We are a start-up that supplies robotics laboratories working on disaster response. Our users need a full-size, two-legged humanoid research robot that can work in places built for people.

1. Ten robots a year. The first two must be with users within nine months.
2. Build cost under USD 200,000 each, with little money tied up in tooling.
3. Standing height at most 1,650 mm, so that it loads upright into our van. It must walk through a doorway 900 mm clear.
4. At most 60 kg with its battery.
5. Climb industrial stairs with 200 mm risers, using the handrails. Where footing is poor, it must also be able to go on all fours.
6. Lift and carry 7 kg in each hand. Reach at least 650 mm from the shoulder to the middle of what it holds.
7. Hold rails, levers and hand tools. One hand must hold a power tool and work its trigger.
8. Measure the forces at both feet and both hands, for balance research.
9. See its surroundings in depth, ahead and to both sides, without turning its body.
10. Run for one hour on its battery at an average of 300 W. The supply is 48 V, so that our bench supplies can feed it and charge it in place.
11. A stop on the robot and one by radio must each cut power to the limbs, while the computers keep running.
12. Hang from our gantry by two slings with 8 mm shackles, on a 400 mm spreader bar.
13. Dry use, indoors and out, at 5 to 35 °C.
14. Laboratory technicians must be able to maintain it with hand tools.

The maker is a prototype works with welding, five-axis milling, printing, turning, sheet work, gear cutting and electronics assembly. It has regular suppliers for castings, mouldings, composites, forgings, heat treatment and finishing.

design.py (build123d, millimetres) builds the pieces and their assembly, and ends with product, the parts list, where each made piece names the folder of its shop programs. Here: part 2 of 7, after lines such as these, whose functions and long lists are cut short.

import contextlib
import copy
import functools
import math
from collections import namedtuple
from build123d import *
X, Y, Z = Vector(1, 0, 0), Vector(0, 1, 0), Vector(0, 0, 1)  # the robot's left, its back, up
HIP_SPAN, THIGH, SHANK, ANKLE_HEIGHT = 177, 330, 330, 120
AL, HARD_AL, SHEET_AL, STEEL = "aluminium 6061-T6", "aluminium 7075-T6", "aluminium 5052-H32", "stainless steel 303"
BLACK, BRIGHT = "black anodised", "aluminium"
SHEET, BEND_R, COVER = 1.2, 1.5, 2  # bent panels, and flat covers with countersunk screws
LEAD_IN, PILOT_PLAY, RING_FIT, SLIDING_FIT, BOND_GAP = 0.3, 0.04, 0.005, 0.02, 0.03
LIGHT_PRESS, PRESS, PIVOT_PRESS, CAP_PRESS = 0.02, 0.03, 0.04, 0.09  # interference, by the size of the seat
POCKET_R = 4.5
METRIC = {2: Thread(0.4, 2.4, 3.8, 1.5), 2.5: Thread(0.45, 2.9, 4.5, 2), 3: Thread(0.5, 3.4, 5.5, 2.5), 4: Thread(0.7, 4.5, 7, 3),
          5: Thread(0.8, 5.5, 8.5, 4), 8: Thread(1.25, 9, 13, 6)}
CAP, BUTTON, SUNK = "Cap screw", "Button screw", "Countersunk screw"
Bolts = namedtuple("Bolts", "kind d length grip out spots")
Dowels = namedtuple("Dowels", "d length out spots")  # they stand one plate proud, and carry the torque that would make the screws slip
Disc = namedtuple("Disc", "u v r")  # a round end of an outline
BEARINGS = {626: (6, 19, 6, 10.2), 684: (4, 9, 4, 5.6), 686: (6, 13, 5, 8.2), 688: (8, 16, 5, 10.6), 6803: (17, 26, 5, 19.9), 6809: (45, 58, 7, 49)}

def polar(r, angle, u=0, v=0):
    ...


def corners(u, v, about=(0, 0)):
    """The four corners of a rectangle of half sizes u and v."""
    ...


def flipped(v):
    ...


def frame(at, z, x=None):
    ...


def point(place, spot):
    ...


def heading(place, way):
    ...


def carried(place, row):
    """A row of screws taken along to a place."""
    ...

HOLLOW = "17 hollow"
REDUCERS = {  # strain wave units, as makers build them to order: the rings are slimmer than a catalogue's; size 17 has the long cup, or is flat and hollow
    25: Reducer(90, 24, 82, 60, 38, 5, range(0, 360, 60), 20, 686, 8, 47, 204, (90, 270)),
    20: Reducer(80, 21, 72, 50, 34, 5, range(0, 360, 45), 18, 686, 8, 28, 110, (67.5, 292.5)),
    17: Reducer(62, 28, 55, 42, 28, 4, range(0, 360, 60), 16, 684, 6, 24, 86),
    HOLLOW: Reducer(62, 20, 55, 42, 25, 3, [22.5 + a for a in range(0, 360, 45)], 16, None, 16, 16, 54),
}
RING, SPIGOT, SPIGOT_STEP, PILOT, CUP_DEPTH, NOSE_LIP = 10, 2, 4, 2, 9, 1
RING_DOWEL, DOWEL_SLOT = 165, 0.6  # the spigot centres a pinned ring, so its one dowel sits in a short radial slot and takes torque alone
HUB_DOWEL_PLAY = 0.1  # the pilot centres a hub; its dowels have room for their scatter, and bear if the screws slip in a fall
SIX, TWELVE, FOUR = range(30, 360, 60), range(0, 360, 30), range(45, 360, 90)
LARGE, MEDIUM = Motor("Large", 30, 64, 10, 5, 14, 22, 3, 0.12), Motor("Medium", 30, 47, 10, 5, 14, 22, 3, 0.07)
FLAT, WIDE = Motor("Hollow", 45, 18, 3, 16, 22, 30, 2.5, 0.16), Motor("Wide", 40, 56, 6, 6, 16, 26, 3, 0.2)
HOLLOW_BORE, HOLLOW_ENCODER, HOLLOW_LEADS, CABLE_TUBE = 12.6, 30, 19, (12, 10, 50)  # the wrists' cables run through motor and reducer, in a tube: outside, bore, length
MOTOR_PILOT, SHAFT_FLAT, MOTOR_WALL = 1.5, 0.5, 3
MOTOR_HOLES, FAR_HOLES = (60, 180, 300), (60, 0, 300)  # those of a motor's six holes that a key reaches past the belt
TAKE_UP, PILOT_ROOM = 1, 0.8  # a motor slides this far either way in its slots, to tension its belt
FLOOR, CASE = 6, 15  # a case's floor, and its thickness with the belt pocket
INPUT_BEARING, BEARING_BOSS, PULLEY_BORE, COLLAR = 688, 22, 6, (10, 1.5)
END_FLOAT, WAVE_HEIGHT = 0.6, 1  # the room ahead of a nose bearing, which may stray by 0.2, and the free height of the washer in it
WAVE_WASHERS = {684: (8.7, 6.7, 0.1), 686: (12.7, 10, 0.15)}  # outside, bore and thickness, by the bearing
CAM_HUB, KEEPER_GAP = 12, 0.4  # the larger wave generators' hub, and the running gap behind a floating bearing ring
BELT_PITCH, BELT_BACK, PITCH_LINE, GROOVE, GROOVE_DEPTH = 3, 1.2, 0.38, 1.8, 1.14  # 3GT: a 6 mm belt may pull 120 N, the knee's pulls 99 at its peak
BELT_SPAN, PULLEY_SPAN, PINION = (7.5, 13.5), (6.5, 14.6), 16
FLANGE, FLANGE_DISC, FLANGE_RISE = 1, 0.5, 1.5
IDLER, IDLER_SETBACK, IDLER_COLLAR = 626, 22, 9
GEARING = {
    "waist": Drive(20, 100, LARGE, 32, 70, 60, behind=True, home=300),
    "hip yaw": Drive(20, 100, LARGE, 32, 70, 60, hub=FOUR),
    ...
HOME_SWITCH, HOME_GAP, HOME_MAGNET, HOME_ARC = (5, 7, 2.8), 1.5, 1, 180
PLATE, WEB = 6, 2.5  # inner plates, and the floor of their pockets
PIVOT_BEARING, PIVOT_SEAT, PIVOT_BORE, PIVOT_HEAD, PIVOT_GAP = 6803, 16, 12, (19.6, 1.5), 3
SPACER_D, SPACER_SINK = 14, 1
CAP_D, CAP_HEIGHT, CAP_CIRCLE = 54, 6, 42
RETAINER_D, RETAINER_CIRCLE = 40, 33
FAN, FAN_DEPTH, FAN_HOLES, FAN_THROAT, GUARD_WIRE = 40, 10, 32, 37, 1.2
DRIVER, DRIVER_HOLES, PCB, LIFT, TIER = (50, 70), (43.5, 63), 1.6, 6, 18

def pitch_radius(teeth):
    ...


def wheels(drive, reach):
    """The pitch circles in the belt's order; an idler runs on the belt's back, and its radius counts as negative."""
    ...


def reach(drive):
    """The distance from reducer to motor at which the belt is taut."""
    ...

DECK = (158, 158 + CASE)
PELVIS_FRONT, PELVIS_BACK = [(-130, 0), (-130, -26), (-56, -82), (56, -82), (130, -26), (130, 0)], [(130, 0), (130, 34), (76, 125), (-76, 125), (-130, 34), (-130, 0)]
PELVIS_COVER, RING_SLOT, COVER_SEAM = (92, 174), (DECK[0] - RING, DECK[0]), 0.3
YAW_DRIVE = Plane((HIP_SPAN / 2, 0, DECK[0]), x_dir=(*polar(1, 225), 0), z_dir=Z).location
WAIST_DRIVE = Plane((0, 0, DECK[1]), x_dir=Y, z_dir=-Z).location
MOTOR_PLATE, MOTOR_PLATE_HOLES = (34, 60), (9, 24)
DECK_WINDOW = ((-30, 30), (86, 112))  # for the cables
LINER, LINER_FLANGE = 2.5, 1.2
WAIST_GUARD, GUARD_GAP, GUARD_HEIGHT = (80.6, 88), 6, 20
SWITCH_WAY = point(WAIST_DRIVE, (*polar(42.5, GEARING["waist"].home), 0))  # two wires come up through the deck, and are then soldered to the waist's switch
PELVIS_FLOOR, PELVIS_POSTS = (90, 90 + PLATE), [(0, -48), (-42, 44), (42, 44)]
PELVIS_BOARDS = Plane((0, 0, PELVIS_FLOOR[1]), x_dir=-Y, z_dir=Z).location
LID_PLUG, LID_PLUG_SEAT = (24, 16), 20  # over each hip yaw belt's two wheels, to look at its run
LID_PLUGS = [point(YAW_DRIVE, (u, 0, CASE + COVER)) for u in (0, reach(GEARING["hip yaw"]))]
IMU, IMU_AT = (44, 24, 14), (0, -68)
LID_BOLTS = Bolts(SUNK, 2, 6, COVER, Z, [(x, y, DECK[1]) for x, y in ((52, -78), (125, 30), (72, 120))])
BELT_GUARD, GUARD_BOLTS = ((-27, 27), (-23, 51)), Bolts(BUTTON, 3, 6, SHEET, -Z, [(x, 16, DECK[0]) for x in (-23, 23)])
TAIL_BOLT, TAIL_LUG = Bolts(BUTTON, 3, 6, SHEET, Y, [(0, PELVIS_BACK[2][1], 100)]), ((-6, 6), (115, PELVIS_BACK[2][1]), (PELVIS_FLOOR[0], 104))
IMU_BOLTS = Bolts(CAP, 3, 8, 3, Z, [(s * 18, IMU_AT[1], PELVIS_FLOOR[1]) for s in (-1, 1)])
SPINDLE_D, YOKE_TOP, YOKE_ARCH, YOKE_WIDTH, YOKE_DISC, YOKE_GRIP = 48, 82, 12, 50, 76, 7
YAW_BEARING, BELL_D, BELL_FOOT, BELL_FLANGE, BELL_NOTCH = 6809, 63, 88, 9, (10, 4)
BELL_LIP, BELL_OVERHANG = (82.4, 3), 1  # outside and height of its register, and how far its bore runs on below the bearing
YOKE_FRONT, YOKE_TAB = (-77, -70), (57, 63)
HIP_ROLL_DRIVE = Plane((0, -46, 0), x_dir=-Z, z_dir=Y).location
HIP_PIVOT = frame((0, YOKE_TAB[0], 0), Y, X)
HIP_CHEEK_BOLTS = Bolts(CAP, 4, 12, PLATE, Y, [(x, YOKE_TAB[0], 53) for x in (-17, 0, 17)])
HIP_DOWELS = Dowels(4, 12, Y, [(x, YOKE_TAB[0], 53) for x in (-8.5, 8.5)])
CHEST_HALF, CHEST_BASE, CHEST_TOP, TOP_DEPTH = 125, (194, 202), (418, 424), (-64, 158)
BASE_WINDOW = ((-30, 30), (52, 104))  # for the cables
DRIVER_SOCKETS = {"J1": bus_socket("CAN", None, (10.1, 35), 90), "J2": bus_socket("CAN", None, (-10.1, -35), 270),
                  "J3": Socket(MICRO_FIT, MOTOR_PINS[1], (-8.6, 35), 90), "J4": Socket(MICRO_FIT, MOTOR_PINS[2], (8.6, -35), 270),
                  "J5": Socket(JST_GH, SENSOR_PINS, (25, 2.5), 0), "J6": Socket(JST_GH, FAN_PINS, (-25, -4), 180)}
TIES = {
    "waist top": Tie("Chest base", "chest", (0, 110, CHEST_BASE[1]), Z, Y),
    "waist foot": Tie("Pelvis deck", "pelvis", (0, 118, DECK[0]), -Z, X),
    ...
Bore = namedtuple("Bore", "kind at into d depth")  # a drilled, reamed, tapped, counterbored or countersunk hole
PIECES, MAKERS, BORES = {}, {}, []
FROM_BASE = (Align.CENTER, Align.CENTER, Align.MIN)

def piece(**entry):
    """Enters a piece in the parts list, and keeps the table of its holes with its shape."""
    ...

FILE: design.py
def outline(*stations):
    """A face round corners (u, v), rounded corners (u, v, radius) and discs, taken anticlockwise."""
    spots = [Vector(s[0], s[1]) for s in stations]
    radii = [s.r if isinstance(s, Disc) else 0 for s in stations]
    sides = []
    for k, spot in enumerate(spots):
        following = (k + 1) % len(spots)
        span = spots[following] - spot
        way = span.normalized().rotate(Axis.Z, math.degrees(math.asin((radii[k] - radii[following]) / span.length)))
        sides.append([spot + way.cross(Z) * radii[k], spots[following] + way.cross(Z) * radii[following], way])
    with BuildSketch() as sketch:
        with BuildLine():
            for k, station in enumerate(stations):
                before, after = sides[k - 1], sides[k]
                if len(station) == 3:
                    if not radii[k]:
                        setback = station[2] * math.tan(math.radians(before[2].get_angle(after[2]) / 2))
                        before[1], after[0] = spots[k] - before[2] * setback, spots[k] + after[2] * setback
                    TangentArc(before[1], after[0], tangent=before[2])
            for start, end, _ in sides:
                if (end - start).length > 1e-4:
                    Line(start, end)
        make_face()
    return sketch.face()


def rectangle(u, v, r=0):
    (u0, u1), (v0, v1) = sorted(u), sorted(v)
    return outline(*[(a, b, r) if r else (a, b) for a, b in ((u0, v0), (u1, v0), (u1, v1), (u0, v1))])


def disc(d, at=(0, 0)):
    with BuildSketch() as sketch:
        with Locations(tuple(at)):
            Circle(d / 2)
    return sketch.face()


def grown(face, by):
    """The face with its outline moved outward."""
    return Face(face.outer_wire().offset_2d(by))


def swept(face, wire, r):
    """The wall that a cutter of radius r leaves when its centre follows one wire of a face."""
    sides = [[(edge @ t) + (edge % t).cross(Z) * r * hand for t in (0, 0.5, 1) for hand in (1, -1)] + [edge % 1] for edge in wire.order_edges()]
    longest = max(wire.order_edges(), key=lambda edge: edge.length)
    hand = face.is_inside((longest @ 0.5) + (longest % 0.5).cross(Z) * 0.01)
    wall = []
    for side, following in zip(sides, sides[1:] + sides[:1]):
        start, middle, end = side[hand:6:2]
        if len(sides) == 1:
            wall.append(Edge.make_circle((middle - start).length / 2, Plane((start + middle) / 2)))
        elif (end - start).length > 1e-4:
            wall.append(Edge.make_line(start, end) if (start + end - middle * 2).length < 1e-5 else Edge.make_three_point_arc(start, middle, end))
        if (following[hand] - end).length > 1e-4:
            wall.append(Edge.make_tangent_arc(end, side[6], following[hand]))
    return Wire(wall)


def room(face, rim, islands=(), r=POCKET_R):
    """The pockets that a cutter of radius r clears inside a rim and round the islands; a larger one where they would leave a feather edge."""
    with BuildSketch() as path:
        add(grown(face, -rim - r))
        for island in islands:
            add(grown(island, r), mode=Mode.SUBTRACT)
    pockets = [Face(swept(f, f.outer_wire(), r), [swept(f, w, r) for w in f.inner_wires()]) for f in path.faces() if f.area > r * r]
    apart = all(a.distance_to(b) > 1.5 for k, a in enumerate(pockets) for b in pockets[:k])
    return pockets if apart and all(p.is_valid for p in pockets) else room(face, rim, islands, r + 0.5)


def slab(axis, span, *faces, mode=Mode.ADD):
    """Extrudes sketches over a span of an axis: (y, z) along X, (x, z) along Y, (x, y) along Z."""
    plane = Plane.YZ if axis == X else Plane.XZ if axis == Y else Plane.XY
    extrude([Pos(axis * min(span)) * plane.location * face for face in faces], abs(span[1] - span[0]), dir=axis, mode=mode)


def pocket(axis, span, *faces):
    slab(axis, span, *faces, mode=Mode.SUBTRACT)


def block(x, y, z, r=0, mode=Mode.ADD):
    slab(Z, z, rectangle(x, y, r), mode=mode)


def turned(*profile):
    """Revolves a profile of (diameter, z) about Z; a third number is a chamfer on that corner."""
    spots, path = [Vector(p[0] / 2, p[1]) for p in profile], []
    for k, spot in enumerate(spots):
        neighbours = (spots[k - 1], spots[(k + 1) % len(spots)])
        path += [spot + (n - spot).normalized() * profile[k][2] for n in neighbours] if len(profile[k]) == 3 else [spot]
    with BuildSketch(Plane.XZ) as section:
        Polygon(*[(p.X, p.Y) for p in path], align=None)
    revolve(section.sketch, Axis.Z)


def folded(*path):
    """The section of a bent sheet that lies on the right of a path; a third number is the radius of a rolled bend."""
    spots, bends = [Vector(p[:2]) for p in path], [(*p, BEND_R)[2] for p in path]
    ways = [(b - a).normalized() for a, b in zip(spots, spots[1:])]
    near, far = [], []
    for spot, r, before, after in zip(spots, bends, ways[:1] + ways, ways + ways[-1:]):
        across = spot + (before + after).cross(Z) * (SHEET / (1 + before.dot(after)))
        turn = before.cross(after).Z
        radii = [(), ()] if abs(turn) < 1e-9 else [(r,), (r + SHEET,)][::1 if turn > 0 else -1]
        near.append((spot.X, spot.Y, *radii[0]))
        far.append((across.X, across.Y, *radii[1]))
    return outline(*far, *near[::-1])


def sink(spots, into, *steps):
    """Sinks the steps (kind, diameter, depth) of a hole at each spot, the widest first."""
    path, reached = [(0, 0)], 0
    for (kind, d, depth), following in zip(steps, [*steps[1:], None]):
        path += [(d / 2, reached), (following[1] / 2 if kind == "countersink" else d / 2, depth)]
        reached = depth
    with BuildPart() as tool:
        with BuildSketch(Plane.XZ):
            Polygon(*dict.fromkeys(path), (0, reached), align=None)
        revolve(axis=Axis.Z)
    with Locations(*[Plane(tuple(spot), z_dir=into) for spot in spots]):
        add(tool.part, mode=Mode.SUBTRACT)
    BORES.extend(Bore(kind, Vector(spot), into, d, depth) for spot in spots for kind, d, depth in steps)


def drill(spots, into, d, depth):
    sink(spots, into, ("drill", d, depth))


def ream(spots, into, d, depth):
    """An H7 hole with its lead-in."""
    sink(spots, into, ("countersink", d + 2 * LEAD_IN, LEAD_IN), ("ream", d, depth))


def seat(spot, into, bearing, wall, play=-RING_FIT):
    """A bearing seat, M7 unless it has play, with its lead-in and a shoulder for the outer ring."""
    _, outside, width, _ = BEARINGS[bearing]
    sink([spot], into, ("countersink", outside + 2 * LEAD_IN, LEAD_IN), ("bore", outside + play, width), ("mill", outside - 2.5, wall))


def tap(*rows, through=None):
    """The tapped holes for rows of screws: blind, or through a wall of that thickness."""
    for row in rows:
        pitch = METRIC[row.d].pitch
        depth = math.ceil(row.length - row.grip + 2 * pitch)
        steps = [("tap", row.d, through)] if through else [("tap", row.d, depth), ("core", row.d - pitch, depth + 2 * pitch)]
        sink(row.spots, -row.out, *steps)


def clear(*rows, wall=None):
    """The clearance holes for rows of screws; in a wall thicker than the grip they are counterbored."""
    for row in rows:
        size, thick = METRIC[row.d], wall or row.grip
        steps = [("drill", size.clearance, thick)]
        if row.kind == SUNK:
            steps.insert(0, ("countersink", 2.24 * row.d, (2.24 * row.d - size.clearance) / 2))
        elif thick > row.grip:
            steps.insert(0, ("counterbore", size.head + 1, thick - row.grip))
        sink([Vector(spot) + row.out * thick for spot in row.spots], -row.out, *steps)


def dowel_seats(*rows):
    """The blind holes that rows of dowels are pressed into."""
    for row in rows:
        ream(row.spots, -row.out, row.d, row.length - PLATE + 1)


def dowel_holes(row, wall=PLATE, play=0):
    ream(row.spots, row.out, row.d + play, wall)


def other_hand(make):
    """Adds the mirror image of a left piece."""
    add(make().mirror(Plane.YZ))
    BORES.extend(bore._replace(at=flipped(bore.at), into=flipped(bore.into)) for bore in make.bores)


# ---------------------------------------------------------------- Standard parts

@functools.cache
def make_screw(kind, d, length):
    size = METRIC[d]
    head = {CAP: [(size.head, 0), (size.head, d, 0.1 * d), (0, d)],
            BUTTON: [(1.9 * d, 0), (1.9 * d, 0.1 * d), (1.5 * d, 0.35 * d), (0.8 * d, 0.55 * d), (0, 0.55 * d)],
            SUNK: [(2.24 * d, 0), (0, 0)]}[kind]
    with BuildPart() as screw:
        turned((0, -length), (d, -length, 0.12 * d), (d, -0.62 * d if kind == SUNK else 0), *head)
        with BuildSketch(Plane.XY.offset(head[-1][1])):
            RegularPolygon((size.key if kind == CAP else 0.63 * d) / 2, 6, major_radius=False)
        extrude(amount=-0.4 * d, mode=Mode.SUBTRACT)
    return screw.part


@functools.cache
def make_dowel(d, length):
    with BuildPart() as dowel:
        turned((0, 0), (d, 0, 0.1 * d), (d, length, 0.1 * d), (0, length))
    return dowel.part


THIN_BEARING = {"bought": "sealed thin-section ball bearing 6809, 45 x 58 x 7", "material": "steel", "finish": "steel", "grams": 20}


@functools.cache
def make_bearing_ring(number, ring):
    bore, outside, width, race = BEARINGS[number]
    small, large = (bore, race) if ring == "inner" else (race + 0.2, outside)
    with BuildPart() as part:
        turned((small, 0), (large, 0), (large, width), (small, width))
    return part.part


# ---------------------------------------------------------------- Drives

def ring_bolts(name, place, more=0):
    drive = GEARING[name]
    grip = RING + drive.neck + more
    spots = [(*polar(REDUCERS[drive.size].ring_circle / 2, a), 0) for a in drive.ring]
    return carried(place, Bolts(CAP, 3, grip + FLOOR, grip, -Z, spots))


def hub_bolts(name, place, grip):
    drive = GEARING[name]
    unit = REDUCERS[drive.size]
    length = max(n for n in (8, 10, 12, 14, 16, 20, 70) if n - grip <= 1.6 * unit.hub_thread + 0.3)
    spots = [(*polar(unit.hub_circle / 2, a), -unit.length - drive.neck) for a in drive.hub or unit.hub_holes]
    return carried(place, Bolts(CAP, unit.hub_thread, length, grip, -Z, spots))


def ring_dowel(size, either_hand=False):
    """Rings and roll cases serve either leg, and have a place for the dowel of each."""
    return Dowels(4, 12, -Z, [(*polar(REDUCERS[size].ring_circle / 2, a), 0) for a in (RING_DOWEL, -RING_DOWEL)[:1 + either_hand]])


def hub_dowels(size, neck=0):
    unit = REDUCERS[size]
    return Dowels(4, 12, -Z, [(*polar(unit.hub_circle / 2, a), -unit.length - neck) for a in unit.hub_dowels])


def motor_places(name, place):
    """The middle of each motor's face, its shaft along z."""
    drive = GEARING[name]
    if not drive.belt:
        return [place * frame((0, 0, FLOOR), -Z, X)]
    return [place * (frame((reach(drive), v, CASE + FLOOR), -Z, X) if drive.behind else Pos(reach(drive), v, 0)) for v in drive.abreast]


def motor_bolts(name, place):
    drive = GEARING[name]
    length, grip = (6, MOTOR_WALL) if drive.belt else (8, FLOOR - SPIGOT)
    return carried(place, Bolts(CAP, drive.motor.thread, length, grip, Z, [(*polar(drive.motor.circle / 2, a), 0) for a in drive.screws]))


def idler_places(name, place):
    drive = GEARING[name]
    return [place * Pos(w.u, w.v, 0) for w in wheels(drive, reach(drive)) if w.r < 0]


def screw_room(motor):
    """The radius that the heads of a motor's screws need over the whole take-up."""
    return math.ceil((motor.circle + METRIC[motor.thread].head) / 2 + TAKE_UP)


def belt_room(name):
    """The pocket round a drive's belt, in the drive's frame; the belt with its teeth passes between its wall and the pulley's flange."""
    drive = GEARING[name]
    flange = tip_circle(drive.pulley) / 2 + FLANGE_RISE
    return outline(Disc(0, 0, math.ceil(flange + GROOVE_DEPTH + BELT_BACK)), Disc(reach(drive), 0, screw_room(drive.motor)))


def slots(width, *spots, play=2 * TAKE_UP):
    """Slots along X, as a rule for a belt's take-up."""
    with BuildSketch() as sketch:
        with Locations(*spots):
            SlotCenterToCenter(play, width)
    return sketch.sketch


def recess(place, span, face):
    extrude(place * Pos(0, 0, span[0]) * face, span[1] - span[0], dir=heading(place, Z), mode=Mode.SUBTRACT)


def motor_seat(name, place):
    """Pilot bore and screw holes for a drive's motors, in the wall that carries them; with a belt they are slots, in a recess for the screws' heads."""
    drive, width = GEARING[name], METRIC[3].clearance
    for face in motor_places(name, place):
        row = motor_bolts(name, face)
        if drive.belt:
            spots = [polar(drive.motor.circle / 2, a) for a in drive.screws]
            recess(face, (MOTOR_WALL, FLOOR), disc(2 * screw_room(drive.motor)))
            recess(face, (0, MOTOR_WALL), slots(drive.motor.pilot + PILOT_ROOM, (0, 0)) + slots(width, *spots) + rectangle((0, spots[1][0]), (-width / 2, width / 2)))
        else:
            ream([face.position], row.out, drive.motor.pilot, FLOOR - SPIGOT)
            clear(row)


def reducer_seat(name, place, tapped=True, wall=CASE):
    """Register and screw holes for the reducer; with a belt also its pocket, and the seat of the input bearing."""
    drive = GEARING[name]
    register, ring = disc(REDUCERS[drive.size].hub + SPIGOT_STEP), ring_bolts(name, place)
    recess(place, (0, SPIGOT), register - disc(BEARING_BOSS) if drive.belt else register)
    if tapped:
        tap(ring, through=wall if drive.belt else None)
    if "ring" in drive.pinned:
        dowel_holes(carried(place, ring_dowel(drive.size, drive.behind)._replace(out=Z)), CASE)
    if drive.belt and not drive.idlers:
        recess(place, (FLOOR, CASE), belt_room(name))
    if drive.belt:
        seat(place.position, heading(place, Z), INPUT_BEARING, FLOOR, SLIDING_FIT)
    if not drive.behind:
        motor_seat(name, place)


def hub_seat(name, place, grip, wall=None, access=None):
    """Pilot bore and screw holes in the piece that a reducer drives; "access" carries the counterbores on, for the key."""
    drive = GEARING[name]
    unit = REDUCERS[drive.size]
    ream([point(place, (0, 0, -unit.length - drive.neck))], -heading(place, Z), unit.pilot, wall or grip)
    clear(hub_bolts(name, place, grip), wall=access or wall)
    if "hub" in drive.pinned:
        dowel_holes(carried(place, hub_dowels(drive.size, drive.neck)), PLATE + 2, HUB_DOWEL_PLAY)


def reducer_ring(size):
    """Circular spline and outer race."""
    unit = REDUCERS[size]
    inside, spigot = unit.hub + 0.4, unit.hub + SPIGOT_STEP - PILOT_PLAY
    turned((inside, -RING), (unit.d, -RING, 0.5), (unit.d, 0), (spigot, 0), (spigot, SPIGOT - 0.2, LEAD_IN), (inside, SPIGOT - 0.2))
    drill([(*polar(unit.ring_circle / 2, a), 0) for a in (TWELVE if size in (20, 25) else SIX)], -Z, METRIC[3].clearance, RING)
    if unit.hub_dowels:
        for angle in (RING_DOWEL, -RING_DOWEL):
            recess(Rot(0, 0, angle), (-PLATE - 1, 0), slots(ring_dowel(size).d + SLIDING_FIT, (unit.ring_circle / 2, 0), play=DOWEL_SLOT))


def reducer_hub(size):
    """Flexspline, inner race and output flange. The nose bearing slides in its bore, and the lip seats that bearing's wave washer."""
    unit = REDUCERS[size]
    nose, pilot, cup = -unit.length - PILOT, unit.pilot - PILOT_PLAY, unit.hub - 4
    bore = BEARINGS[unit.bearing][1] + SLIDING_FIT if unit.bearing else CABLE_TUBE[0] + 0.1
    lip = [(bore, nose + NOSE_LIP), (bore - 1.5, nose + NOSE_LIP), (bore - 1.5, nose)] if unit.bearing else [(bore, nose)]
    turned((pilot, nose, LEAD_IN), (pilot, -unit.length), (unit.hub, -unit.length, 0.5), (unit.hub, -0.5), (cup, -0.5), (cup, -CUP_DEPTH), (bore, -CUP_DEPTH, LEAD_IN), *lip)
    sink([(*polar(unit.hub_circle / 2, a), -unit.length) for a in unit.hub_holes], Z, ("tap", unit.hub_thread, 2 * unit.hub_thread + 0.5))
    if unit.hub_dowels:
        dowel_seats(hub_dowels(size))


def keyed_bore(shaft):
    """Slides onto a shaft and its flat, with room for retaining compound."""
    return (disc(shaft + BOND_GAP) & rectangle((-shaft, (shaft + BOND_GAP) / 2 - SHAFT_FLAT), (-shaft, shaft))).faces()[0]


def shaft_flat(shaft, tip, root=MOTOR_PILOT + 2):
    block((shaft / 2 - SHAFT_FLAT, shaft), (-shaft, shaft), (root, tip), mode=Mode.SUBTRACT)


def wave_generator(size):
    """In the larger sizes its hub reaches into the output's bore, and keeps the nose bearing's floating ring in it."""
    unit, (face, collar) = REDUCERS[size], (1 - CUP_DEPTH, -COLLAR[1])
    slab(Z, (face, collar), disc(unit.hub - 4.4))
    if unit.bearing == 686:
        slab(Z, (cam_span(size)[0] + KEEPER_GAP, face), disc(CAM_HUB))
    pocket(Z, (-unit.length, collar), keyed_bore(unit.cam_seat))


def cam_span(size, neck=0):
    """An input shaft's seat for the wave generator, from the nose bearing's shoulder to the collar."""
    unit = REDUCERS[size]
    return NOSE_LIP + END_FLOAT + BEARINGS[unit.bearing][2] - unit.length - PILOT - neck, -COLLAR[1] - neck


def input_shaft(size, neck=0):
    """The wave generator slides past the nose's journal onto a flat. The input bearing alone locates the shaft, between collar and pulley."""
    unit, (shoulder, collar) = REDUCERS[size], cam_span(size, neck)
    nose, journal = (BEARINGS[number][0] + RING_FIT for number in (unit.bearing, INPUT_BEARING))
    width, end, tip = BEARINGS[INPUT_BEARING][2], PULLEY_BORE + PRESS, shoulder - BEARINGS[unit.bearing][2]
    turned((0, tip), (nose, tip, LEAD_IN), (nose, shoulder), (unit.cam_seat, shoulder, LEAD_IN), (unit.cam_seat, collar), (COLLAR[0], collar), (COLLAR[0], 0),
           (journal, 0), (journal, width, LEAD_IN), (end, width), (end, PULLEY_SPAN[1], LEAD_IN), (0, PULLEY_SPAN[1]))
    shaft_flat(unit.cam_seat, shoulder, collar)


def toothed(teeth, span):
    """Cuts the round grooves into a pulley's rim."""
    root = pitch_radius(teeth) - PITCH_LINE - GROOVE_DEPTH
    with BuildSketch() as grooves:
        with PolarLocations(root + GROOVE, teeth):
            SlotOverall(2 * GROOVE, GROOVE)
    pocket(Z, span, *grooves.faces())


def tip_circle(teeth):
    return 2 * (pitch_radius(teeth) - PITCH_LINE)


def pulley(teeth):
    """Its own flange is on the outer side, and its hub bears on the input bearing's inner ring."""
    tip, near, far, hub = tip_circle(teeth), PULLEY_SPAN[0] + FLANGE_DISC, PULLEY_SPAN[1], BEARINGS[INPUT_BEARING][2]
    rim = tip + 2 * FLANGE_RISE
    turned((PULLEY_BORE, hub, LEAD_IN), (COLLAR[0], hub), (COLLAR[0], near), (tip, near), (tip, far - FLANGE), (rim, far - FLANGE), (rim, far), (PULLEY_BORE, far))
    toothed(teeth, (near, far - FLANGE))


def pulley_flange(teeth):
    """A pulley's inner flange, centred on its hub and bonded on once the teeth are cut."""
    slab(Z, (PULLEY_SPAN[0], PULLEY_SPAN[0] + FLANGE_DISC), disc(tip_circle(teeth) + 2 * FLANGE_RISE) - disc(COLLAR[0] + 0.2))


def pinion(motor, teeth):
    """The pulley guides the belt, so this one has no flange, and slides into the belt's loop from the side."""
    tip, (near, far) = tip_circle(teeth), PULLEY_SPAN
    turned((0, near), (tip, near), (tip, far), (0, far))
    pocket(Z, PULLEY_SPAN, keyed_bore(motor.shaft))
    toothed(teeth, PULLEY_SPAN)


def belt(name):
    """The belt's back, lying on the tips of its wheels."""
    drive = GEARING[name]
    half = (BELT_SPAN[1] - BELT_SPAN[0]) / 2
    for thick, mode in ((BELT_BACK, Mode.ADD), (0, Mode.SUBTRACT)):
        slab(Z, (-half, half), outline(*[w._replace(r=w.r - PITCH_LINE + thick) for w in wheels(drive, reach(drive))]), mode=mode)


def stator(motor):
    bore, pilot, gap = motor.shaft + 0.06, motor.pilot - PILOT_PLAY, motor.d / 2 + 1
    turned((bore, MOTOR_PILOT), (pilot, MOTOR_PILOT, LEAD_IN), (pilot, 0), (motor.d, 0), (motor.d, -motor.length), (bore, -motor.length),
           (bore, 8 - motor.length), (gap, 8 - motor.length), (gap, -8), (bore, -8))
    sink([(*polar(motor.circle / 2, a), 0) for a in range(0, 360, 60)], -Z, ("tap", motor.thread, 5))


def rotor(motor):
    magnet, tip = motor.d / 2, PULLEY_SPAN[1]
    turned((0, tip), (motor.shaft, tip, LEAD_IN), (motor.shaft, -8.1), (magnet, -8.1), (magnet, 8.1 - motor.length), (motor.shaft, 8.1 - motor.length),
           (motor.shaft, 1 - motor.length), (0, 1 - motor.length))
    shaft_flat(motor.shaft, tip)


def encoder(motor):
    turned((0, -motor.length), (motor.d, -motor.length), (motor.d, -motor.length - motor.encoder, 1), (0, -motor.length - motor.encoder))


def reducer_name(size):
    return f"{'long-cup' if size == 17 else 'flat'} strain wave reducer size {size} with crossed-roller output bearing"


ENCODER = "with magnetic encoder, incremental and absolute PWM outputs"
LARGE_MOTOR = f"brushless motor 30 mm, 48 V 200 W, {ENCODER}"
MEDIUM_MOTOR = f"brushless motor 30 mm, 48 V 100 W, {ENCODER}"
HOLLOW_MOTOR = f"flat brushless hollow-shaft motor 45 mm, 48 V 70 W, 0.16 N m, {ENCODER}"
WIDE_MOTOR = f"brushless high-torque motor 40 mm, 48 V 100 W, 0.2 N m, {ENCODER}"


@piece(bought=reducer_name(25), material="steel", finish="steel", grams=275)
def make_reducer_25_ring():
    with BuildPart() as ring:
        reducer_ring(25)
    return ring.part


@piece(bought=reducer_name(25), material="steel", finish="steel", grams=340)
def make_reducer_25_flexspline():
    with BuildPart() as hub:
        reducer_hub(25)
    return hub.part


@piece(bought=reducer_name(25), material="steel", finish="steel", grams=135)
def make_reducer_25_wave_generator():
    with BuildPart() as cam:
        wave_generator(25)
    return cam.part


@piece(bought=reducer_name(20), material="steel", finish="steel", grams=235)
def make_reducer_20_ring():
    with BuildPart() as ring:
        reducer_ring(20)
    return ring.part


@piece(bought=reducer_name(20), material="steel", finish="blackened steel", grams=185)
def make_reducer_20_flexspline():
    with BuildPart() as hub:
        reducer_hub(20)
    return hub.part


@piece(bought=reducer_name(20), material="steel", finish="steel", grams=90)
def make_reducer_20_wave_generator():
    with BuildPart() as cam:
        wave_generator(20)
    return cam.part


@piece(bought=reducer_name(17), material="steel", finish="blackened steel", grams=125)
def make_reducer_17_ring():
    with BuildPart() as ring:
        reducer_ring(17)
    return ring.part


@piece(bought=reducer_name(17), material="steel", finish="blackened steel", grams=200)
def make_reducer_17_flexspline():
    with BuildPart() as hub:
        reducer_hub(17)
    return hub.part


@piece(bought=reducer_name(17), material="steel", finish="steel", grams=60)
def make_reducer_17_wave_generator():
    with BuildPart() as cam:
        wave_generator(17)
    return cam.part


@piece(bought=reducer_name(HOLLOW), material="steel", finish="blackened steel", grams=125)
def make_reducer_17_hollow_ring():
    with BuildPart() as ring:
        reducer_ring(HOLLOW)
    return ring.part


@piece(bought=reducer_name(HOLLOW), material="steel", finish="blackened steel", grams=120)
def make_reducer_17_hollow_flexspline():
    with BuildPart() as hub:
        reducer_hub(HOLLOW)
    return hub.part


@piece(bought=reducer_name(HOLLOW), material="steel", finish="steel", grams=45)
def make_reducer_17_hollow_wave_generator():
    with BuildPart() as cam:
        wave_generator(HOLLOW)
    return cam.part


@piece(material="PC", finish="black plastic")
def make_cable_tube():
    """Turns with a wrist axis's hub, and keeps the wires off the motor's fast shaft"""
    d, bore, length = CABLE_TUBE
    with BuildPart() as tube:
        slab(Z, (0, length), disc(d) - disc(bore))
    return tube.part


@piece(material=STEEL, finish="stainless steel")
def make_hip_input_shaft():
    with BuildPart() as shaft:
        input_shaft(25)
    return shaft.part


@piece(material=STEEL, finish="stainless steel")
def make_knee_input_shaft():
    with BuildPart() as shaft:
        input_shaft(25, GEARING["knee"].neck)
    return shaft.part


@piece(material=STEEL, finish="stainless steel")
def make_common_input_shaft():
    with BuildPart() as shaft:
        input_shaft(20)
    return shaft.part


@piece(material=STEEL, finish="stainless steel")
def make_elbow_input_shaft():
    with BuildPart() as shaft:
        input_shaft(17)
    return shaft.part


def wave_washer(bearing):
    """Three waves, at their free height."""
    outside, bore, thick = WAVE_WASHERS[bearing]
    r, rise = outside / 2 + thick, (WAVE_HEIGHT - thick) / 2
    faces = [[(u * r, v * rise + side * thick / 2) for u, v in ((-1, -1), (-0.4, 1), (0.4, -1), (1, 1))] for side in (-1, 1)]
    with BuildSketch() as section:
        with BuildLine():
            for crests in faces:
                for wave in zip(crests, crests[1:]):
                    Spline(*wave, tangents=(X, X))
            for end in (0, -1):
                Line(faces[0][end], faces[1][end])
        make_face()
    slab(X, (-r, r), section.face())
    slab(Z, (-WAVE_HEIGHT, WAVE_HEIGHT), disc(outside) - disc(bore), mode=Mode.INTERSECT)


@piece(bought="wave washer for a 684 bearing, 8.7 x 6.7 x 0.1, 1 high", material="spring steel", finish="blackened steel", grams=0.02, flexible=True)
def make_wave_washer_684():
    with BuildPart() as washer:
        wave_washer(684)
    return washer.part


@piece(bought="wave washer for a 686 bearing, 12.7 x 10 x 0.15, 1 high", material="spring steel", finish="blackened steel", grams=0.06, flexible=True)
def make_wave_washer_686():
    with BuildPart() as washer:
        wave_washer(686)
    return washer.part


@piece(material=HARD_AL, finish=BRIGHT)
def make_pulley_32():
    with BuildPart() as wheel:
        pulley(32)
    return wheel.part


@piece(material=HARD_AL, finish=BRIGHT)
def make_pulley_40():
    with BuildPart() as wheel:
        pulley(40)
    return wheel.part


@piece(material=HARD_AL, finish=BRIGHT)
def make_pulley_52():
    with BuildPart() as wheel:
        pulley(52)
    return wheel.part


@piece(material=SHEET_AL, finish=BRIGHT)
def make_pulley_flange_32():
    with BuildPart() as flange:
        pulley_flange(32)
    return flange.part


@piece(material=SHEET_AL, finish=BRIGHT)
def make_pulley_flange_40():
    with BuildPart() as flange:
        pulley_flange(40)
    return flange.part


@piece(material=SHEET_AL, finish=BRIGHT)
def make_pulley_flange_52():
    with BuildPart() as flange:
        pulley_flange(52)
    return flange.part


@piece(material=STEEL, finish="stainless steel")
def make_idler_pin():
    """Pressed into the case's floor; the ball bearing on it is the idler."""
    (near, far), stud, journal = BELT_SPAN, PULLEY_BORE + PRESS, BEARINGS[IDLER][0] + RING_FIT
    with BuildPart() as pin:
        turned((0, 0), (stud, 0, LEAD_IN), (stud, FLOOR), (IDLER_COLLAR, FLOOR), (IDLER_COLLAR, near), (journal, near), (journal, far, LEAD_IN), (0, far))
    return pin.part


@piece(material=HARD_AL, finish=BRIGHT)
def make_large_motor_pulley():
    with BuildPart() as wheel:
        pinion(LARGE, PINION)
    return wheel.part


@piece(bought="timing belt 165-3GT-6", material="rubber", finish="black rubber", grams=3)
def make_belt_165():
    with BuildPart() as loop:
        belt("ankle roll")
    return loop.part


@piece(bought="timing belt 189-3GT-6", material="rubber", finish="black rubber", grams=3)
def make_belt_189():
    with BuildPart() as loop:
        belt("hip roll")
    return loop.part


@piece(bought="timing belt 201-3GT-6", material="rubber", finish="black rubber", grams=3)
def make_belt_201():
    with BuildPart() as loop:
        belt("shoulder roll")
    return loop.part


@piece(bought="timing belt 210-3GT-6", material="rubber", finish="black rubber", grams=4)
def make_belt_210():
    with BuildPart() as loop:
        belt("hip yaw")
    return loop.part


@piece(bought="timing belt 273-3GT-6", material="rubber", finish="black rubber", grams=5)
def make_belt_273():
    with BuildPart() as loop:
        belt("ankle pitch")
    return loop.part


@piece(bought="timing belt 300-3GT-6", material="rubber", finish="black rubber", grams=5)
def make_belt_300():
    with BuildPart() as loop:
        belt("hip pitch")
    return loop.part


@piece(bought="timing belt 372-3GT-6", material="rubber", finish="black rubber", grams=6)
def make_belt_372():
    with BuildPart() as loop:
        belt("knee")
    return loop.part


@piece(bought=LARGE_MOTOR, material="steel", finish="stainless steel", grams=225)
def make_large_motor_stator():
    with BuildPart() as case:
        stator(LARGE)
    return case.part


@piece(bought=LARGE_MOTOR, material="steel", finish="steel", grams=75)
def make_large_motor_rotor():
    with BuildPart() as shaft:
        rotor(LARGE)
    return shaft.part


@piece(bought=LARGE_MOTOR, material="PA6", finish="black plastic", grams=15)
def make_large_motor_encoder():
    with BuildPart() as cap:
        encoder(LARGE)
    return cap.part


@piece(bought=MEDIUM_MOTOR, material="steel", finish="stainless steel", grams=160)
def make_medium_motor_stator():
    with BuildPart() as case:
        stator(MEDIUM)
    return case.part


@piece(bought=MEDIUM_MOTOR, material="steel", finish="steel", grams=50)
def make_medium_motor_rotor():
    with BuildPart() as shaft:
        rotor(MEDIUM)
    return shaft.part


@piece(bought=MEDIUM_MOTOR, material="PA6", finish="black plastic", grams=15)
def make_medium_motor_encoder():
    with BuildPart() as cap:
        encoder(MEDIUM)
    return cap.part


@piece(bought=WIDE_MOTOR, material="steel", finish="stainless steel", grams=280)
def make_wide_motor_stator():
    with BuildPart() as case:
        stator(WIDE)
    return case.part


@piece(bought=WIDE_MOTOR, material="steel", finish="steel", grams=110)
def make_wide_motor_rotor():
    with BuildPart() as shaft:
        rotor(WIDE)
    return shaft.part


@piece(bought=WIDE_MOTOR, material="PA6", finish="black plastic", grams=15)
def make_wide_motor_encoder():
    with BuildPart() as cap:
        encoder(WIDE)
    return cap.part


@piece(bought=HOLLOW_MOTOR, material="steel", finish="stainless steel", grams=115)
def make_hollow_motor_stator():
    bore, pilot, gap, back = FLAT.shaft + 0.06, FLAT.pilot - PILOT_PLAY, FLAT.d / 2 + 1, -FLAT.length
    with BuildPart() as case:
        turned((bore, MOTOR_PILOT), (pilot, MOTOR_PILOT, LEAD_IN), (pilot, 0), (FLAT.d, 0), (FLAT.d, back), (bore, back), (bore, back + 4), (gap, back + 4), (gap, -4), (bore, -4))
        sink([(*polar(FLAT.circle / 2, a), 0) for a in MOTOR_HOLES], -Z, ("tap", FLAT.thread, 5))
    return case.part


@piece(bought=HOLLOW_MOTOR, material="steel", finish="steel", grams=35)
def make_hollow_motor_rotor():
    magnet, tip, back = FLAT.d / 2, FLOOR + CUP_DEPTH - 1, -FLAT.length
    with BuildPart() as shaft:
        turned((HOLLOW_BORE, tip), (FLAT.shaft, tip, LEAD_IN), (FLAT.shaft, -4.1), (magnet, -4.1), (magnet, back + 4.1), (FLAT.shaft, back + 4.1), (FLAT.shaft, back + 0.5), (HOLLOW_BORE, back + 0.5))
        shaft_flat(FLAT.shaft, tip)
    return shaft.part


@piece(bought=HOLLOW_MOTOR, material="PA6", finish="black plastic", grams=4)
def make_hollow_motor_encoder():
    with BuildPart() as cap:
        slab(Z, (-FLAT.length - FLAT.encoder, -FLAT.length), disc(HOLLOW_ENCODER) - disc(HOLLOW_BORE))
    return cap.part


@piece(bought="reed switch in a flat pack, with leads", material="PBT-GF30", finish="black plastic", grams=0.3)
def make_home_switch():
    with BuildPart() as switch:
        Box(*HOME_SWITCH, align=(Align.MAX, Align.CENTER, Align.MAX))
    return switch.part


def home_place(name, place):
    """Where the leads leave the home switch, on the face of the reducer's ring."""
    drive = GEARING[name]
    return place * Rot(0, 0, drive.home) * Pos(REDUCERS[drive.size].hub / 2 + HOME_GAP + HOME_SWITCH[0], 0, -RING - drive.neck)


def home_magnet(size):
    """Half a ring with one end well inside the joint's travel: the switch is closed on one side of it and open on the other, so the search knows its way."""
    with BuildSketch(Plane.XZ.rotated((0, 0, -HOME_ARC / 2))) as section:
        with Locations((REDUCERS[size].hub / 2, -RING - 2)):
            Rectangle(HOME_MAGNET, 3, align=(Align.MIN, Align.CENTER))
    revolve(section.sketch, Axis.Z, HOME_ARC)


@piece(bought="neodymium half-ring magnet 1 mm, for a size 25 hub", material="steel", finish="nickel", grams=2.2)
def make_home_magnet_25():
    with BuildPart() as magnet:
        home_magnet(25)
    return magnet.part


@piece(bought="neodymium half-ring magnet 1 mm, for a size 20 hub", material="steel", finish="nickel", grams=1.8)
def make_home_magnet_20():
    with BuildPart() as magnet:
        home_magnet(20)
    return magnet.part


@piece(bought="neodymium half-ring magnet 1 mm, for a size 17 hub", material="steel", finish="nickel", grams=1.5)
def make_home_magnet_17():
    with BuildPart() as magnet:
        home_magnet(17)
    return magnet.part


def pivot_pin(seated=PLATE):
    """Goes through a fork's support bearing and is pressed into the link inside."""
    journal, end, (head, height) = BEARINGS[PIVOT_BEARING][0] + RING_FIT, PIVOT_SEAT + PIVOT_PRESS, PIVOT_HEAD
    shoulder = -PLATE - PIVOT_GAP
    turned((PIVOT_BORE, height, 0.5), (head, height, LEAD_IN), (head, 0), (journal, 0), (journal, shoulder), (end, shoulder), (end, shoulder - seated, LEAD_IN), (PIVOT_BORE, shoulder - seated, 0.5))


@piece(material=STEEL, finish="stainless steel")
def make_pivot_pin():
    with BuildPart() as pin:
        pivot_pin()
    return pin.part


CAP_BOLTS = Bolts(CAP, 3, 8, 2.5, Z, [(*polar(CAP_CIRCLE / 2, a), 0) for a in (90, 210, 330)])

@piece()
def make_bearing_cap():
    """Keeps a support bearing in its seat."""
    with BuildPart() as cap:
        turned((PIVOT_HEAD[0] + 3, 0), (CAP_D, 0), (CAP_D, CAP_HEIGHT, 1), (0, CAP_HEIGHT), (0, PIVOT_HEAD[1] + 2), (PIVOT_HEAD[0] + 3, PIVOT_HEAD[1] + 2))
        clear(CAP_BOLTS, wall=CAP_HEIGHT)
    return cap.part


RETAINER_BOLTS = Bolts(CAP, 2.5, 6, COVER, Z, [(*polar(RETAINER_CIRCLE / 2, a), 0) for a in range(0, 360, 60)])


@piece(material=SHEET_AL)
def make_bearing_retainer():
    """Keeps a roll axis's support bearing in its seat, and lets the cable through the pin."""
    with BuildPart() as ring:
        slab(Z, (0, COVER), disc(RETAINER_D) - disc(PIVOT_HEAD[0] + 3))
        clear(RETAINER_BOLTS)
    return ring.part


def spacer(length):
    turned((0, 0), (SPACER_D - PILOT_PLAY, 0, LEAD_IN), (SPACER_D - PILOT_PLAY, length, LEAD_IN), (0, length))
    tap(Bolts(BUTTON, 5, 14, 5, -Z, [(0, 0, 0)]), Bolts(BUTTON, 5, 14, 5, Z, [(0, 0, length)]))


def spacer_bolts(kind, out, spots):
    """The spots lie on the face of the plate; the spacers stand in it by their pilot."""
    return Bolts(kind, 5, 14, PLATE - SPACER_SINK, out, [Vector(spot) + out * SPACER_SINK for spot in spots])


def spacer_seats(row, wall=None):
    sink([Vector(spot) - row.out * SPACER_SINK for spot in row.spots], row.out, ("mill", SPACER_D, SPACER_SINK))
    clear(row, wall=wall)


@piece(bought="fan 40 x 10 mm, 12 V 0.6 W", material="PBT-GF30", finish="black plastic", grams=14)
def make_fan():
    with BuildPart() as fan:
        block((-FAN / 2, FAN / 2), (-FAN / 2, FAN / 2), (0, FAN_DEPTH), 3.5)
        pocket(Z, (0, FAN_DEPTH), disc(FAN_THROAT))
        block((-FAN / 2, FAN / 2), (-1.5, 1.5), (0, 1.5))
        slab(Z, (0, FAN_DEPTH - 1), disc(18))
        with Locations((0, 0, 5.5)), PolarLocations(12.5, 6):
            Box(10, 8, 0.8, rotation=(35, 0, 0))
        drill([(*c, 0) for c in corners(FAN_HOLES / 2, FAN_HOLES / 2)], Z, METRIC[3].clearance, FAN_DEPTH)
    return fan.part


@piece(bought="wire fan guard 40 mm", material="steel", finish="chrome", grams=4)
def make_fan_guard():
    with BuildPart() as guard:
        with BuildSketch():
            for d in (34, 22, 10):
                Circle(d / 2 + GUARD_WIRE / 2)
                Circle(d / 2 - GUARD_WIRE / 2, mode=Mode.SUBTRACT)
            with PolarLocations(13, 4, 45):
                Rectangle(16, GUARD_WIRE)
            with GridLocations(FAN_HOLES, FAN_HOLES, 2, 2):
                Circle(3.2)
                Circle(METRIC[3].clearance / 2, mode=Mode.SUBTRACT)
        extrude(amount=GUARD_WIRE)
    return guard.part


def vent_bolts(place, under=0):
    """The screws of a fan guard, with the thickness of what lies under it."""
    grip = under + GUARD_WIRE
    return carried(place, Bolts(BUTTON, 3, next(n for n in (6, 16, 20) if n > grip + 4), grip, Z, [(*c, 0) for c in corners(FAN_HOLES / 2, FAN_HOLES / 2)]))


def fan_seat(place):
    """A fan's pocket in a case, from the place of its back, with the air hole and a hole for its leads."""
    floor, half = CASE - FAN_DEPTH, FAN / 2 + 1
    recess(place, (0, FAN_DEPTH), rectangle((-half, half + 12), (-half, half), POCKET_R))
    recess(place, (-floor, 0), disc(FAN_THROAT))
    recess(place, (-floor, 0), rectangle((half + 1, half + 11), (-10, 10), POCKET_R))
    tap(vent_bolts(place, FAN_DEPTH), through=floor)


@piece(material="FR4", finish="green")
def make_driver_board():
    """Drives two motors, on the CAN bus. All sixteen are alike, so some leave a socket empty; at ankles and hands the terminator's switch is closed."""
    with BuildPart() as board:
        Box(*DRIVER, PCB, align=FROM_BASE)
        with GridLocations(*DRIVER_HOLES, 2, 2):
            Hole(1.35)
        peg_holes(DRIVER_SOCKETS)
    return board.part


def board_bolts(place):
    return carried(place, Bolts(CAP, 2.5, 6, PCB, Z, [(*c, 0) for c in corners(DRIVER_HOLES[0] / 2, DRIVER_HOLES[1] / 2)]))


def standoff(height):
    with BuildSketch() as hexagon:
        RegularPolygon(2.25, 6, major_radius=False)
    extrude(hexagon.sketch, height)
    slab(Z, (-5, 0), disc(2.5))
    BORES.append(Bore("stud", Vector(), -Z, 2.5, 5))
    sink([(0, 0, height)], -Z, ("tap", 2.5, 5))


@piece(bought="hexagon standoff M2.5 x 6, male and female", material="brass", finish="brass", grams=1)
def make_short_standoff():
    with BuildPart() as post:
        standoff(LIFT)
    return post.part


@piece(bought="hexagon standoff M2.5 x 18, male and female", material="brass", finish="brass", grams=2)
def make_long_standoff():
    with BuildPart() as post:
        standoff(TIER)
    return post.part


# ---------------------------------------------------------------- Pelvis

def edge_bolts(axis, levels, path, places):
    """Screws of a panel that lies on the right of a path: (number of the flat, distance along it), at each level of the axis."""
    plane, rows = Plane.YZ if axis == X else Plane.XY, []
    for flat, distance in places:
        start, way = Vector(path[flat][:2]), (Vector(path[flat + 1][:2]) - Vector(path[flat][:2])).normalized()
        spot, out = plane.from_local_coords(start + way * distance), plane.from_local_coords(way.cross(Z))
        rows.append(Bolts(BUTTON, 3, 6, SHEET, out, [spot + axis * level for level in levels]))
    return rows


def pelvis_bolts(path):
    width = abs(path[3][0] - path[2][0])
    return edge_bolts(Z, [sum(DECK) / 2], path, [(1, 62), (2, 18), (2, width - 18), (3, math.dist(path[3], path[4]) - 62)])


def pelvis_outline():
    return outline(*[(*p, 6) for p in PELVIS_FRONT[1:-1] + PELVIS_BACK[1:-1]])


def other_side(place):
    return frame(flipped(place.position), flipped(heading(place, Z)), flipped(heading(place, X)))


def motor_plate_bolts(name, place):
    return carried(motor_places(name, place)[0], Bolts(CAP, 3, 12, FLOOR, -Z, [(*c, FLOOR) for c in corners(*MOTOR_PLATE_HOLES)]))


POST_TOP_BOLTS = spacer_bolts(CAP, Z, [(*p, DECK[0]) for p in PELVIS_POSTS])
POST_FOOT_BOLTS = spacer_bolts(BUTTON, -Z, [(*p, PELVIS_FLOOR[1]) for p in PELVIS_POSTS])


@piece()
def make_pelvis_deck():
    """Carries both hip yaw drives below it and the waist drive above."""
    yaws = (YAW_DRIVE, other_side(YAW_DRIVE))
    with BuildPart() as deck:
        slab(Z, DECK, pelvis_outline())
        for s in (-1, 1):
            pocket(Z, (DECK[0] + WEB, DECK[1]), outline(*[(s * x, y, POCKET_R) for x, y in ((36, 56), (107, 56), (72, 114), (36, 114))][::s]))
        pocket(Z, DECK, rectangle(*DECK_WINDOW, 10))
        for place in yaws:
            reducer_seat("hip yaw", place)
        reducer_seat("waist", WAIST_DRIVE)
        spacer_seats(POST_TOP_BOLTS, CASE)
        drill([SWITCH_WAY], -Z, 4, CASE)
        tap(motor_plate_bolts("waist", WAIST_DRIVE), GUARD_BOLTS, *both(LID_BOLTS), *pelvis_bolts(PELVIS_FRONT), *pelvis_bolts(PELVIS_BACK))
        tap(tie_bolt(TIES["waist foot"]), *both(tie_bolt(TIES["pelvis"])))
    return deck.part


@piece(material=SHEET_AL)
def make_left_pelvis_lid():
    """Each half comes out sideways under the chest, and opens one hip yaw belt"""
    span = (DECK[1], DECK[1] + COVER)
    with BuildPart() as lid:
        slab(Z, span, pelvis_outline())
        pocket(Z, span, disc(WAIST_GUARD[1] + 1), grown(rectangle(*DECK_WINDOW, 10), LINER_FLANGE + COVER_SEAM))
        split(bisect_by=Plane.YZ.offset(COVER_SEAM))
        clear(LID_BOLTS)
        drill(LID_PLUGS, -Z, LID_PLUG_SEAT, COVER)
    return lid.part


@piece(material=SHEET_AL)
def make_right_pelvis_lid():
    with BuildPart() as lid:
        other_hand(make_left_pelvis_lid)
    return lid.part


@piece(finish=BRIGHT)
def make_lid_plug():
    """Round on top, so that the legs' cable slides past it."""
    (d, height), seat_r = LID_PLUG, LID_PLUG_SEAT / 2 - 0.1
    with BuildPart() as plug:
        section = outline((seat_r - 2, -COVER), (seat_r, -COVER, LEAD_IN), (seat_r, 0), (d / 2, 0), (d / 2, height, 4), (0, height), (0, height - 3), (seat_r - 2, height - 3, 1))
        revolve(Plane.XZ * section, Axis.Z)
    return plug.part


@piece(material=SHEET_AL)
def make_waist_belt_guard():
    with BuildPart() as guard:
        slab(Z, (DECK[0] - SHEET, DECK[0]), rectangle(*BELT_GUARD, 4))
        clear(GUARD_BOLTS)
    return guard.part


@piece(material="PA12", finish="black plastic")
def make_waist_guard():
    """The legs' cable slides round it, clear of the reducer's screws; the leads of the switch lie in its gap"""
    inside, outside = WAIST_GUARD
    with BuildPart() as guard:
        turned((inside, 0), (outside, 0), (outside, GUARD_HEIGHT), (inside, GUARD_HEIGHT))
        block((0, outside), (-GUARD_GAP / 2, GUARD_GAP / 2), (0, GUARD_HEIGHT), mode=Mode.SUBTRACT)
        fillet(guard.edges().filter_by(Axis.Z).group_by(Axis.X)[-1], 2)
    return guard.part


def window_liner(window, span):
    """Lines a window that the legs' cable moves in, and rounds both its edges"""
    shape, (under, top) = rectangle(*window, 10), span
    slab(Z, (under, top), grown(shape, -0.15))
    slab(Z, (top, top + LINER), grown(shape, LINER_FLANGE))
    with BuildPart() as way:
        slab(Z, (under, top + LINER), grown(shape, 2 * LINER) - grown(shape, -LINER))
        fillet([edge for face in way.faces().filter_by(Axis.Z) for edge in face.inner_wires()[0].edges()], 2)
    add(way.part, mode=Mode.INTERSECT)


@piece(material="PA12", finish="black plastic")
def make_deck_liner():
    with BuildPart() as liner:
        window_liner(DECK_WINDOW, DECK)
    return liner.part


@piece(material="PA12", finish="black plastic")
def make_chest_liner():
    with BuildPart() as liner:
        window_liner(BASE_WINDOW, CHEST_BASE)
    return liner.part


def pelvis_cover(path):
    seam = math.copysign(COVER_SEAM, path[1][1])
    slab(Z, PELVIS_COVER, folded((path[0][0], seam), *path[1:-1], (path[-1][0], seam)))
    for flat in (0, 1, 3, 4):  # slots that show the hip yaw rings
        start, end = Vector(path[flat + (flat > 2)]), Vector(path[flat + (flat < 2)])
        way = (end - start).normalized()
        length = (end - start).length + 2 if flat in (0, 4) else 50 if seam < 0 else 12
        recess(frame((start.X, start.Y, sum(RING_SLOT) / 2), way.cross(Z), way), (-4, 4), rectangle((-2, length), (-RING / 2, RING / 2)))
    clear(*pelvis_bolts(path))


@piece(material=SHEET_AL)
def make_pelvis_front_cover():
    with BuildPart() as cover:
        pelvis_cover(PELVIS_FRONT)
    return cover.part


@piece(material=SHEET_AL)
def make_pelvis_back_cover():
    with BuildPart() as cover:
        pelvis_cover(PELVIS_BACK)
        clear(TAIL_BOLT)
    return cover.part


@piece()
def make_motor_plate():
    """Bridges a belt pocket and carries the motor behind it; it slides on its screws to tension the belt."""
    with BuildPart() as plate:
        with BuildSketch():
            RectangleRounded(*MOTOR_PLATE, 5)
        extrude(amount=FLOOR)
        ream([(0, 0, 0)], Z, LARGE.pilot, FLOOR)
        clear(motor_bolts("waist", Location()), wall=FLOOR)
        pocket(Z, (0, FLOOR), *slots(METRIC[3].clearance, *corners(*MOTOR_PLATE_HOLES)).faces())
    return plate.part


@piece()
def make_pelvis_post():
    with BuildPart() as post:
        spacer(DECK[0] - PELVIS_FLOOR[1] + 2 * SPACER_SINK)
    return post.part


@piece()
def make_pelvis_floor():
    """Carries two drivers and the inertial unit; its tail steadies the back cover."""
    half = [(24, -80, 3), (24, -54, 3), (13, -54, POCKET_R), (13, -27, POCKET_R), (52, -27, 6), (52, 54, 6), (28, 54, 6), (28, 30, POCKET_R)]
    boards, ((left, right), (root, end), _) = board_bolts(PELVIS_BOARDS), TAIL_LUG
    tail = [(35, 54, POCKET_R), (35, 92, 12), (right, end), (left, end), (left, root), (right, root, POCKET_R), (28, 89, 6)]
    with BuildPart() as floor:
        slab(Z, PELVIS_FLOOR, outline(*half[:-2], *tail, half[-1], *[(-x, y, r) for x, y, r in half[::-1]]))
        block(*TAIL_LUG)
        tap(TAIL_BOLT)
        pocket(Z, (PELVIS_FLOOR[0] + WEB, PELVIS_FLOOR[1]), rectangle((-47, 47), (-16, 16), POCKET_R), rectangle((-27, 27), (-24, 24), POCKET_R))
        spacer_seats(POST_FOOT_BOLTS)
        tap(boards, IMU_BOLTS, through=PLATE)
    return floor.part


@piece(bought="inertial measuring unit with CAN port, 12 V 1 W", material="aluminium", finish="dark grey paint", grams=35)
def make_inertial_unit():
    with BuildPart() as unit:
        Box(*IMU[:2], IMU_BOLTS.grip, align=FROM_BASE)
        Box(IMU[0] - 16, *IMU[1:], align=FROM_BASE)
        drill([(x, 0, 0) for x, _, _ in IMU_BOLTS.spots], Z, METRIC[3].clearance, IMU_BOLTS.grip)
    return unit.part


# ---------------------------------------------------------------- Hip

SPINDLE_TOP = DECK[0] - REDUCERS[20].length
YAW_HUB = Pos(-HIP_SPAN / 2, 0, 0) * YAW_DRIVE  # the yaw drive as the yoke sees it


@piece()
def make_yaw_bell():
    """Hangs on the yaw ring's screws and carries a second bearing, so that the leg's tilting moment is shared. Its lip centres it on the ring's ground outside,
    the bearing is free to slide along its bore, and its notch passes the home switch"""
    (width, depth), (rim, lip), foot = BELL_NOTCH, BELL_LIP, BELL_FOOT - BELL_OVERHANG - DECK[0]
    bore, register = BEARINGS[YAW_BEARING][1] + SLIDING_FIT, REDUCERS[20].d + SLIDING_FIT
    with BuildPart() as bell:
        turned((bore, foot, 0.5), (BELL_D, foot, 0.5), (BELL_D, -RING - BELL_FLANGE), (rim, -RING - BELL_FLANGE, 0.5), (rim, lip - RING), (register, lip - RING),
               (register, -RING), (bore, -RING))
        block((0, rim), (-width / 2, width / 2), (-RING - depth, lip - RING), mode=Mode.SUBTRACT)
        clear(ring_bolts("hip yaw", Pos(0, 0, -RING))._replace(grip=BELL_FLANGE))
    return bell.part


@piece()
def make_yaw_spindle():
    """Its flinger runs in the mouth of the bell: it keeps the bearing's floating ring in, and dirt out."""
    pilot, (bore, outside, width, _) = REDUCERS[20].pilot, BEARINGS[YAW_BEARING]
    flinger, face = outside - 1, BELL_FOOT - KEEPER_GAP
    with BuildPart() as spindle:
        turned((12, YOKE_TOP - PILOT), (pilot - PILOT_PLAY, YOKE_TOP - PILOT, LEAD_IN), (pilot - PILOT_PLAY, YOKE_TOP), (flinger, YOKE_TOP, 3), (flinger, face), (SPINDLE_D, face),
               (SPINDLE_D, BELL_FOOT), (bore + RING_FIT, BELL_FOOT), (bore + RING_FIT, BELL_FOOT + width), (bore - 1, BELL_FOOT + width + 2),
               (bore - 1, SPINDLE_TOP, 0.5), (pilot, SPINDLE_TOP, LEAD_IN), (pilot, SPINDLE_TOP - 20), (12, SPINDLE_TOP - 20))
        clear(hub_bolts("hip yaw", YAW_HUB, SPINDLE_TOP - YOKE_TOP))
    return spindle.part


@piece(material=HARD_AL, finish=BRIGHT)
def make_hip_yoke():
    (face, back), under, half = YOKE_FRONT, YOKE_TOP - YOKE_ARCH, YOKE_WIDTH / 2
    neck = math.sqrt((YOKE_DISC / 2) ** 2 - half ** 2)
    with BuildPart() as yoke:
        slab(X, (-half, half), outline((face, 0), (back, 0), (back, 47, 6), (-46, under, 30), (26, under, 20), (38, 63, 20), (YOKE_TAB[0], 63, POCKET_R), (YOKE_TAB[0], 47), (YOKE_TAB[1], 47),
                                       (YOKE_TAB[1], 70, 3), (42, 70, 12), (28, YOKE_TOP, 10), (-48, YOKE_TOP, 42), (face, 48, 8)))
        slab(Y, YOKE_FRONT, outline((half, 40), (-half, 40), (-half, neck + 3, 6), Disc(0, 0, YOKE_DISC / 2), (half, neck + 3, 6)))
        ream([(0, face, 0)], Y, REDUCERS[25].pilot, back - face)
        clear(hub_bolts("hip roll", HIP_ROLL_DRIVE, 3), wall=back - face)
        dowel_holes(carried(Pos(0, face - back, 0) * HIP_ROLL_DRIVE, hub_dowels(25)._replace(out=Z)), back - face, HUB_DOWEL_PLAY)
        hub_seat("hip yaw", Pos(0, 0, YOKE_TOP - SPINDLE_TOP) * YAW_HUB, YOKE_GRIP, YOKE_ARCH)
        drill([(x, face, z) for x, z in (polar(YOKE_DISC / 2 - 6, a + 15) for a in TWELVE)], Y, 3, back - face)
        clear(HIP_CHEEK_BOLTS)
        dowel_holes(carried(Pos(0, PLATE, 0), HIP_DOWELS._replace(out=-Y)))
    return yoke.part


@piece(material=HARD_AL)
def make_hip_cheek():
    """Hangs from the back of the yoke and carries the roll axis's support bearing."""
    half = YOKE_WIDTH / 2
    with BuildPart() as cheek:
        slab(Y, (YOKE_TAB[0] - PLATE, YOKE_TAB[0]), outline((half, 58, 2), (-half, 58, 2), Disc(0, 0, 20)))
        seat((0, YOKE_TAB[0], 0), -Y, PIVOT_BEARING, PLATE)
        tap(HIP_CHEEK_BOLTS, through=PLATE)
        tap(carried(HIP_PIVOT, RETAINER_BOLTS), through=PLATE)
        dowel_holes(HIP_DOWELS._replace(out=-Y))
        tie_holes("Hip cheek", PLATE)
    return cheek.part


def roll_case_bolts(cross):
    x = cross.x[1] - 4
    return Bolts(CAP, 4, 14, 8, -Y, [(s * x, cross.y[0], cross.side * z) for s in (-1, 1) for z in (4 - cross.half, 50)])


def roll_case_dowels(cross):
    return Dowels(5, 12, -Y, [(x, cross.y[0], z) for x, z in cross.dowels])
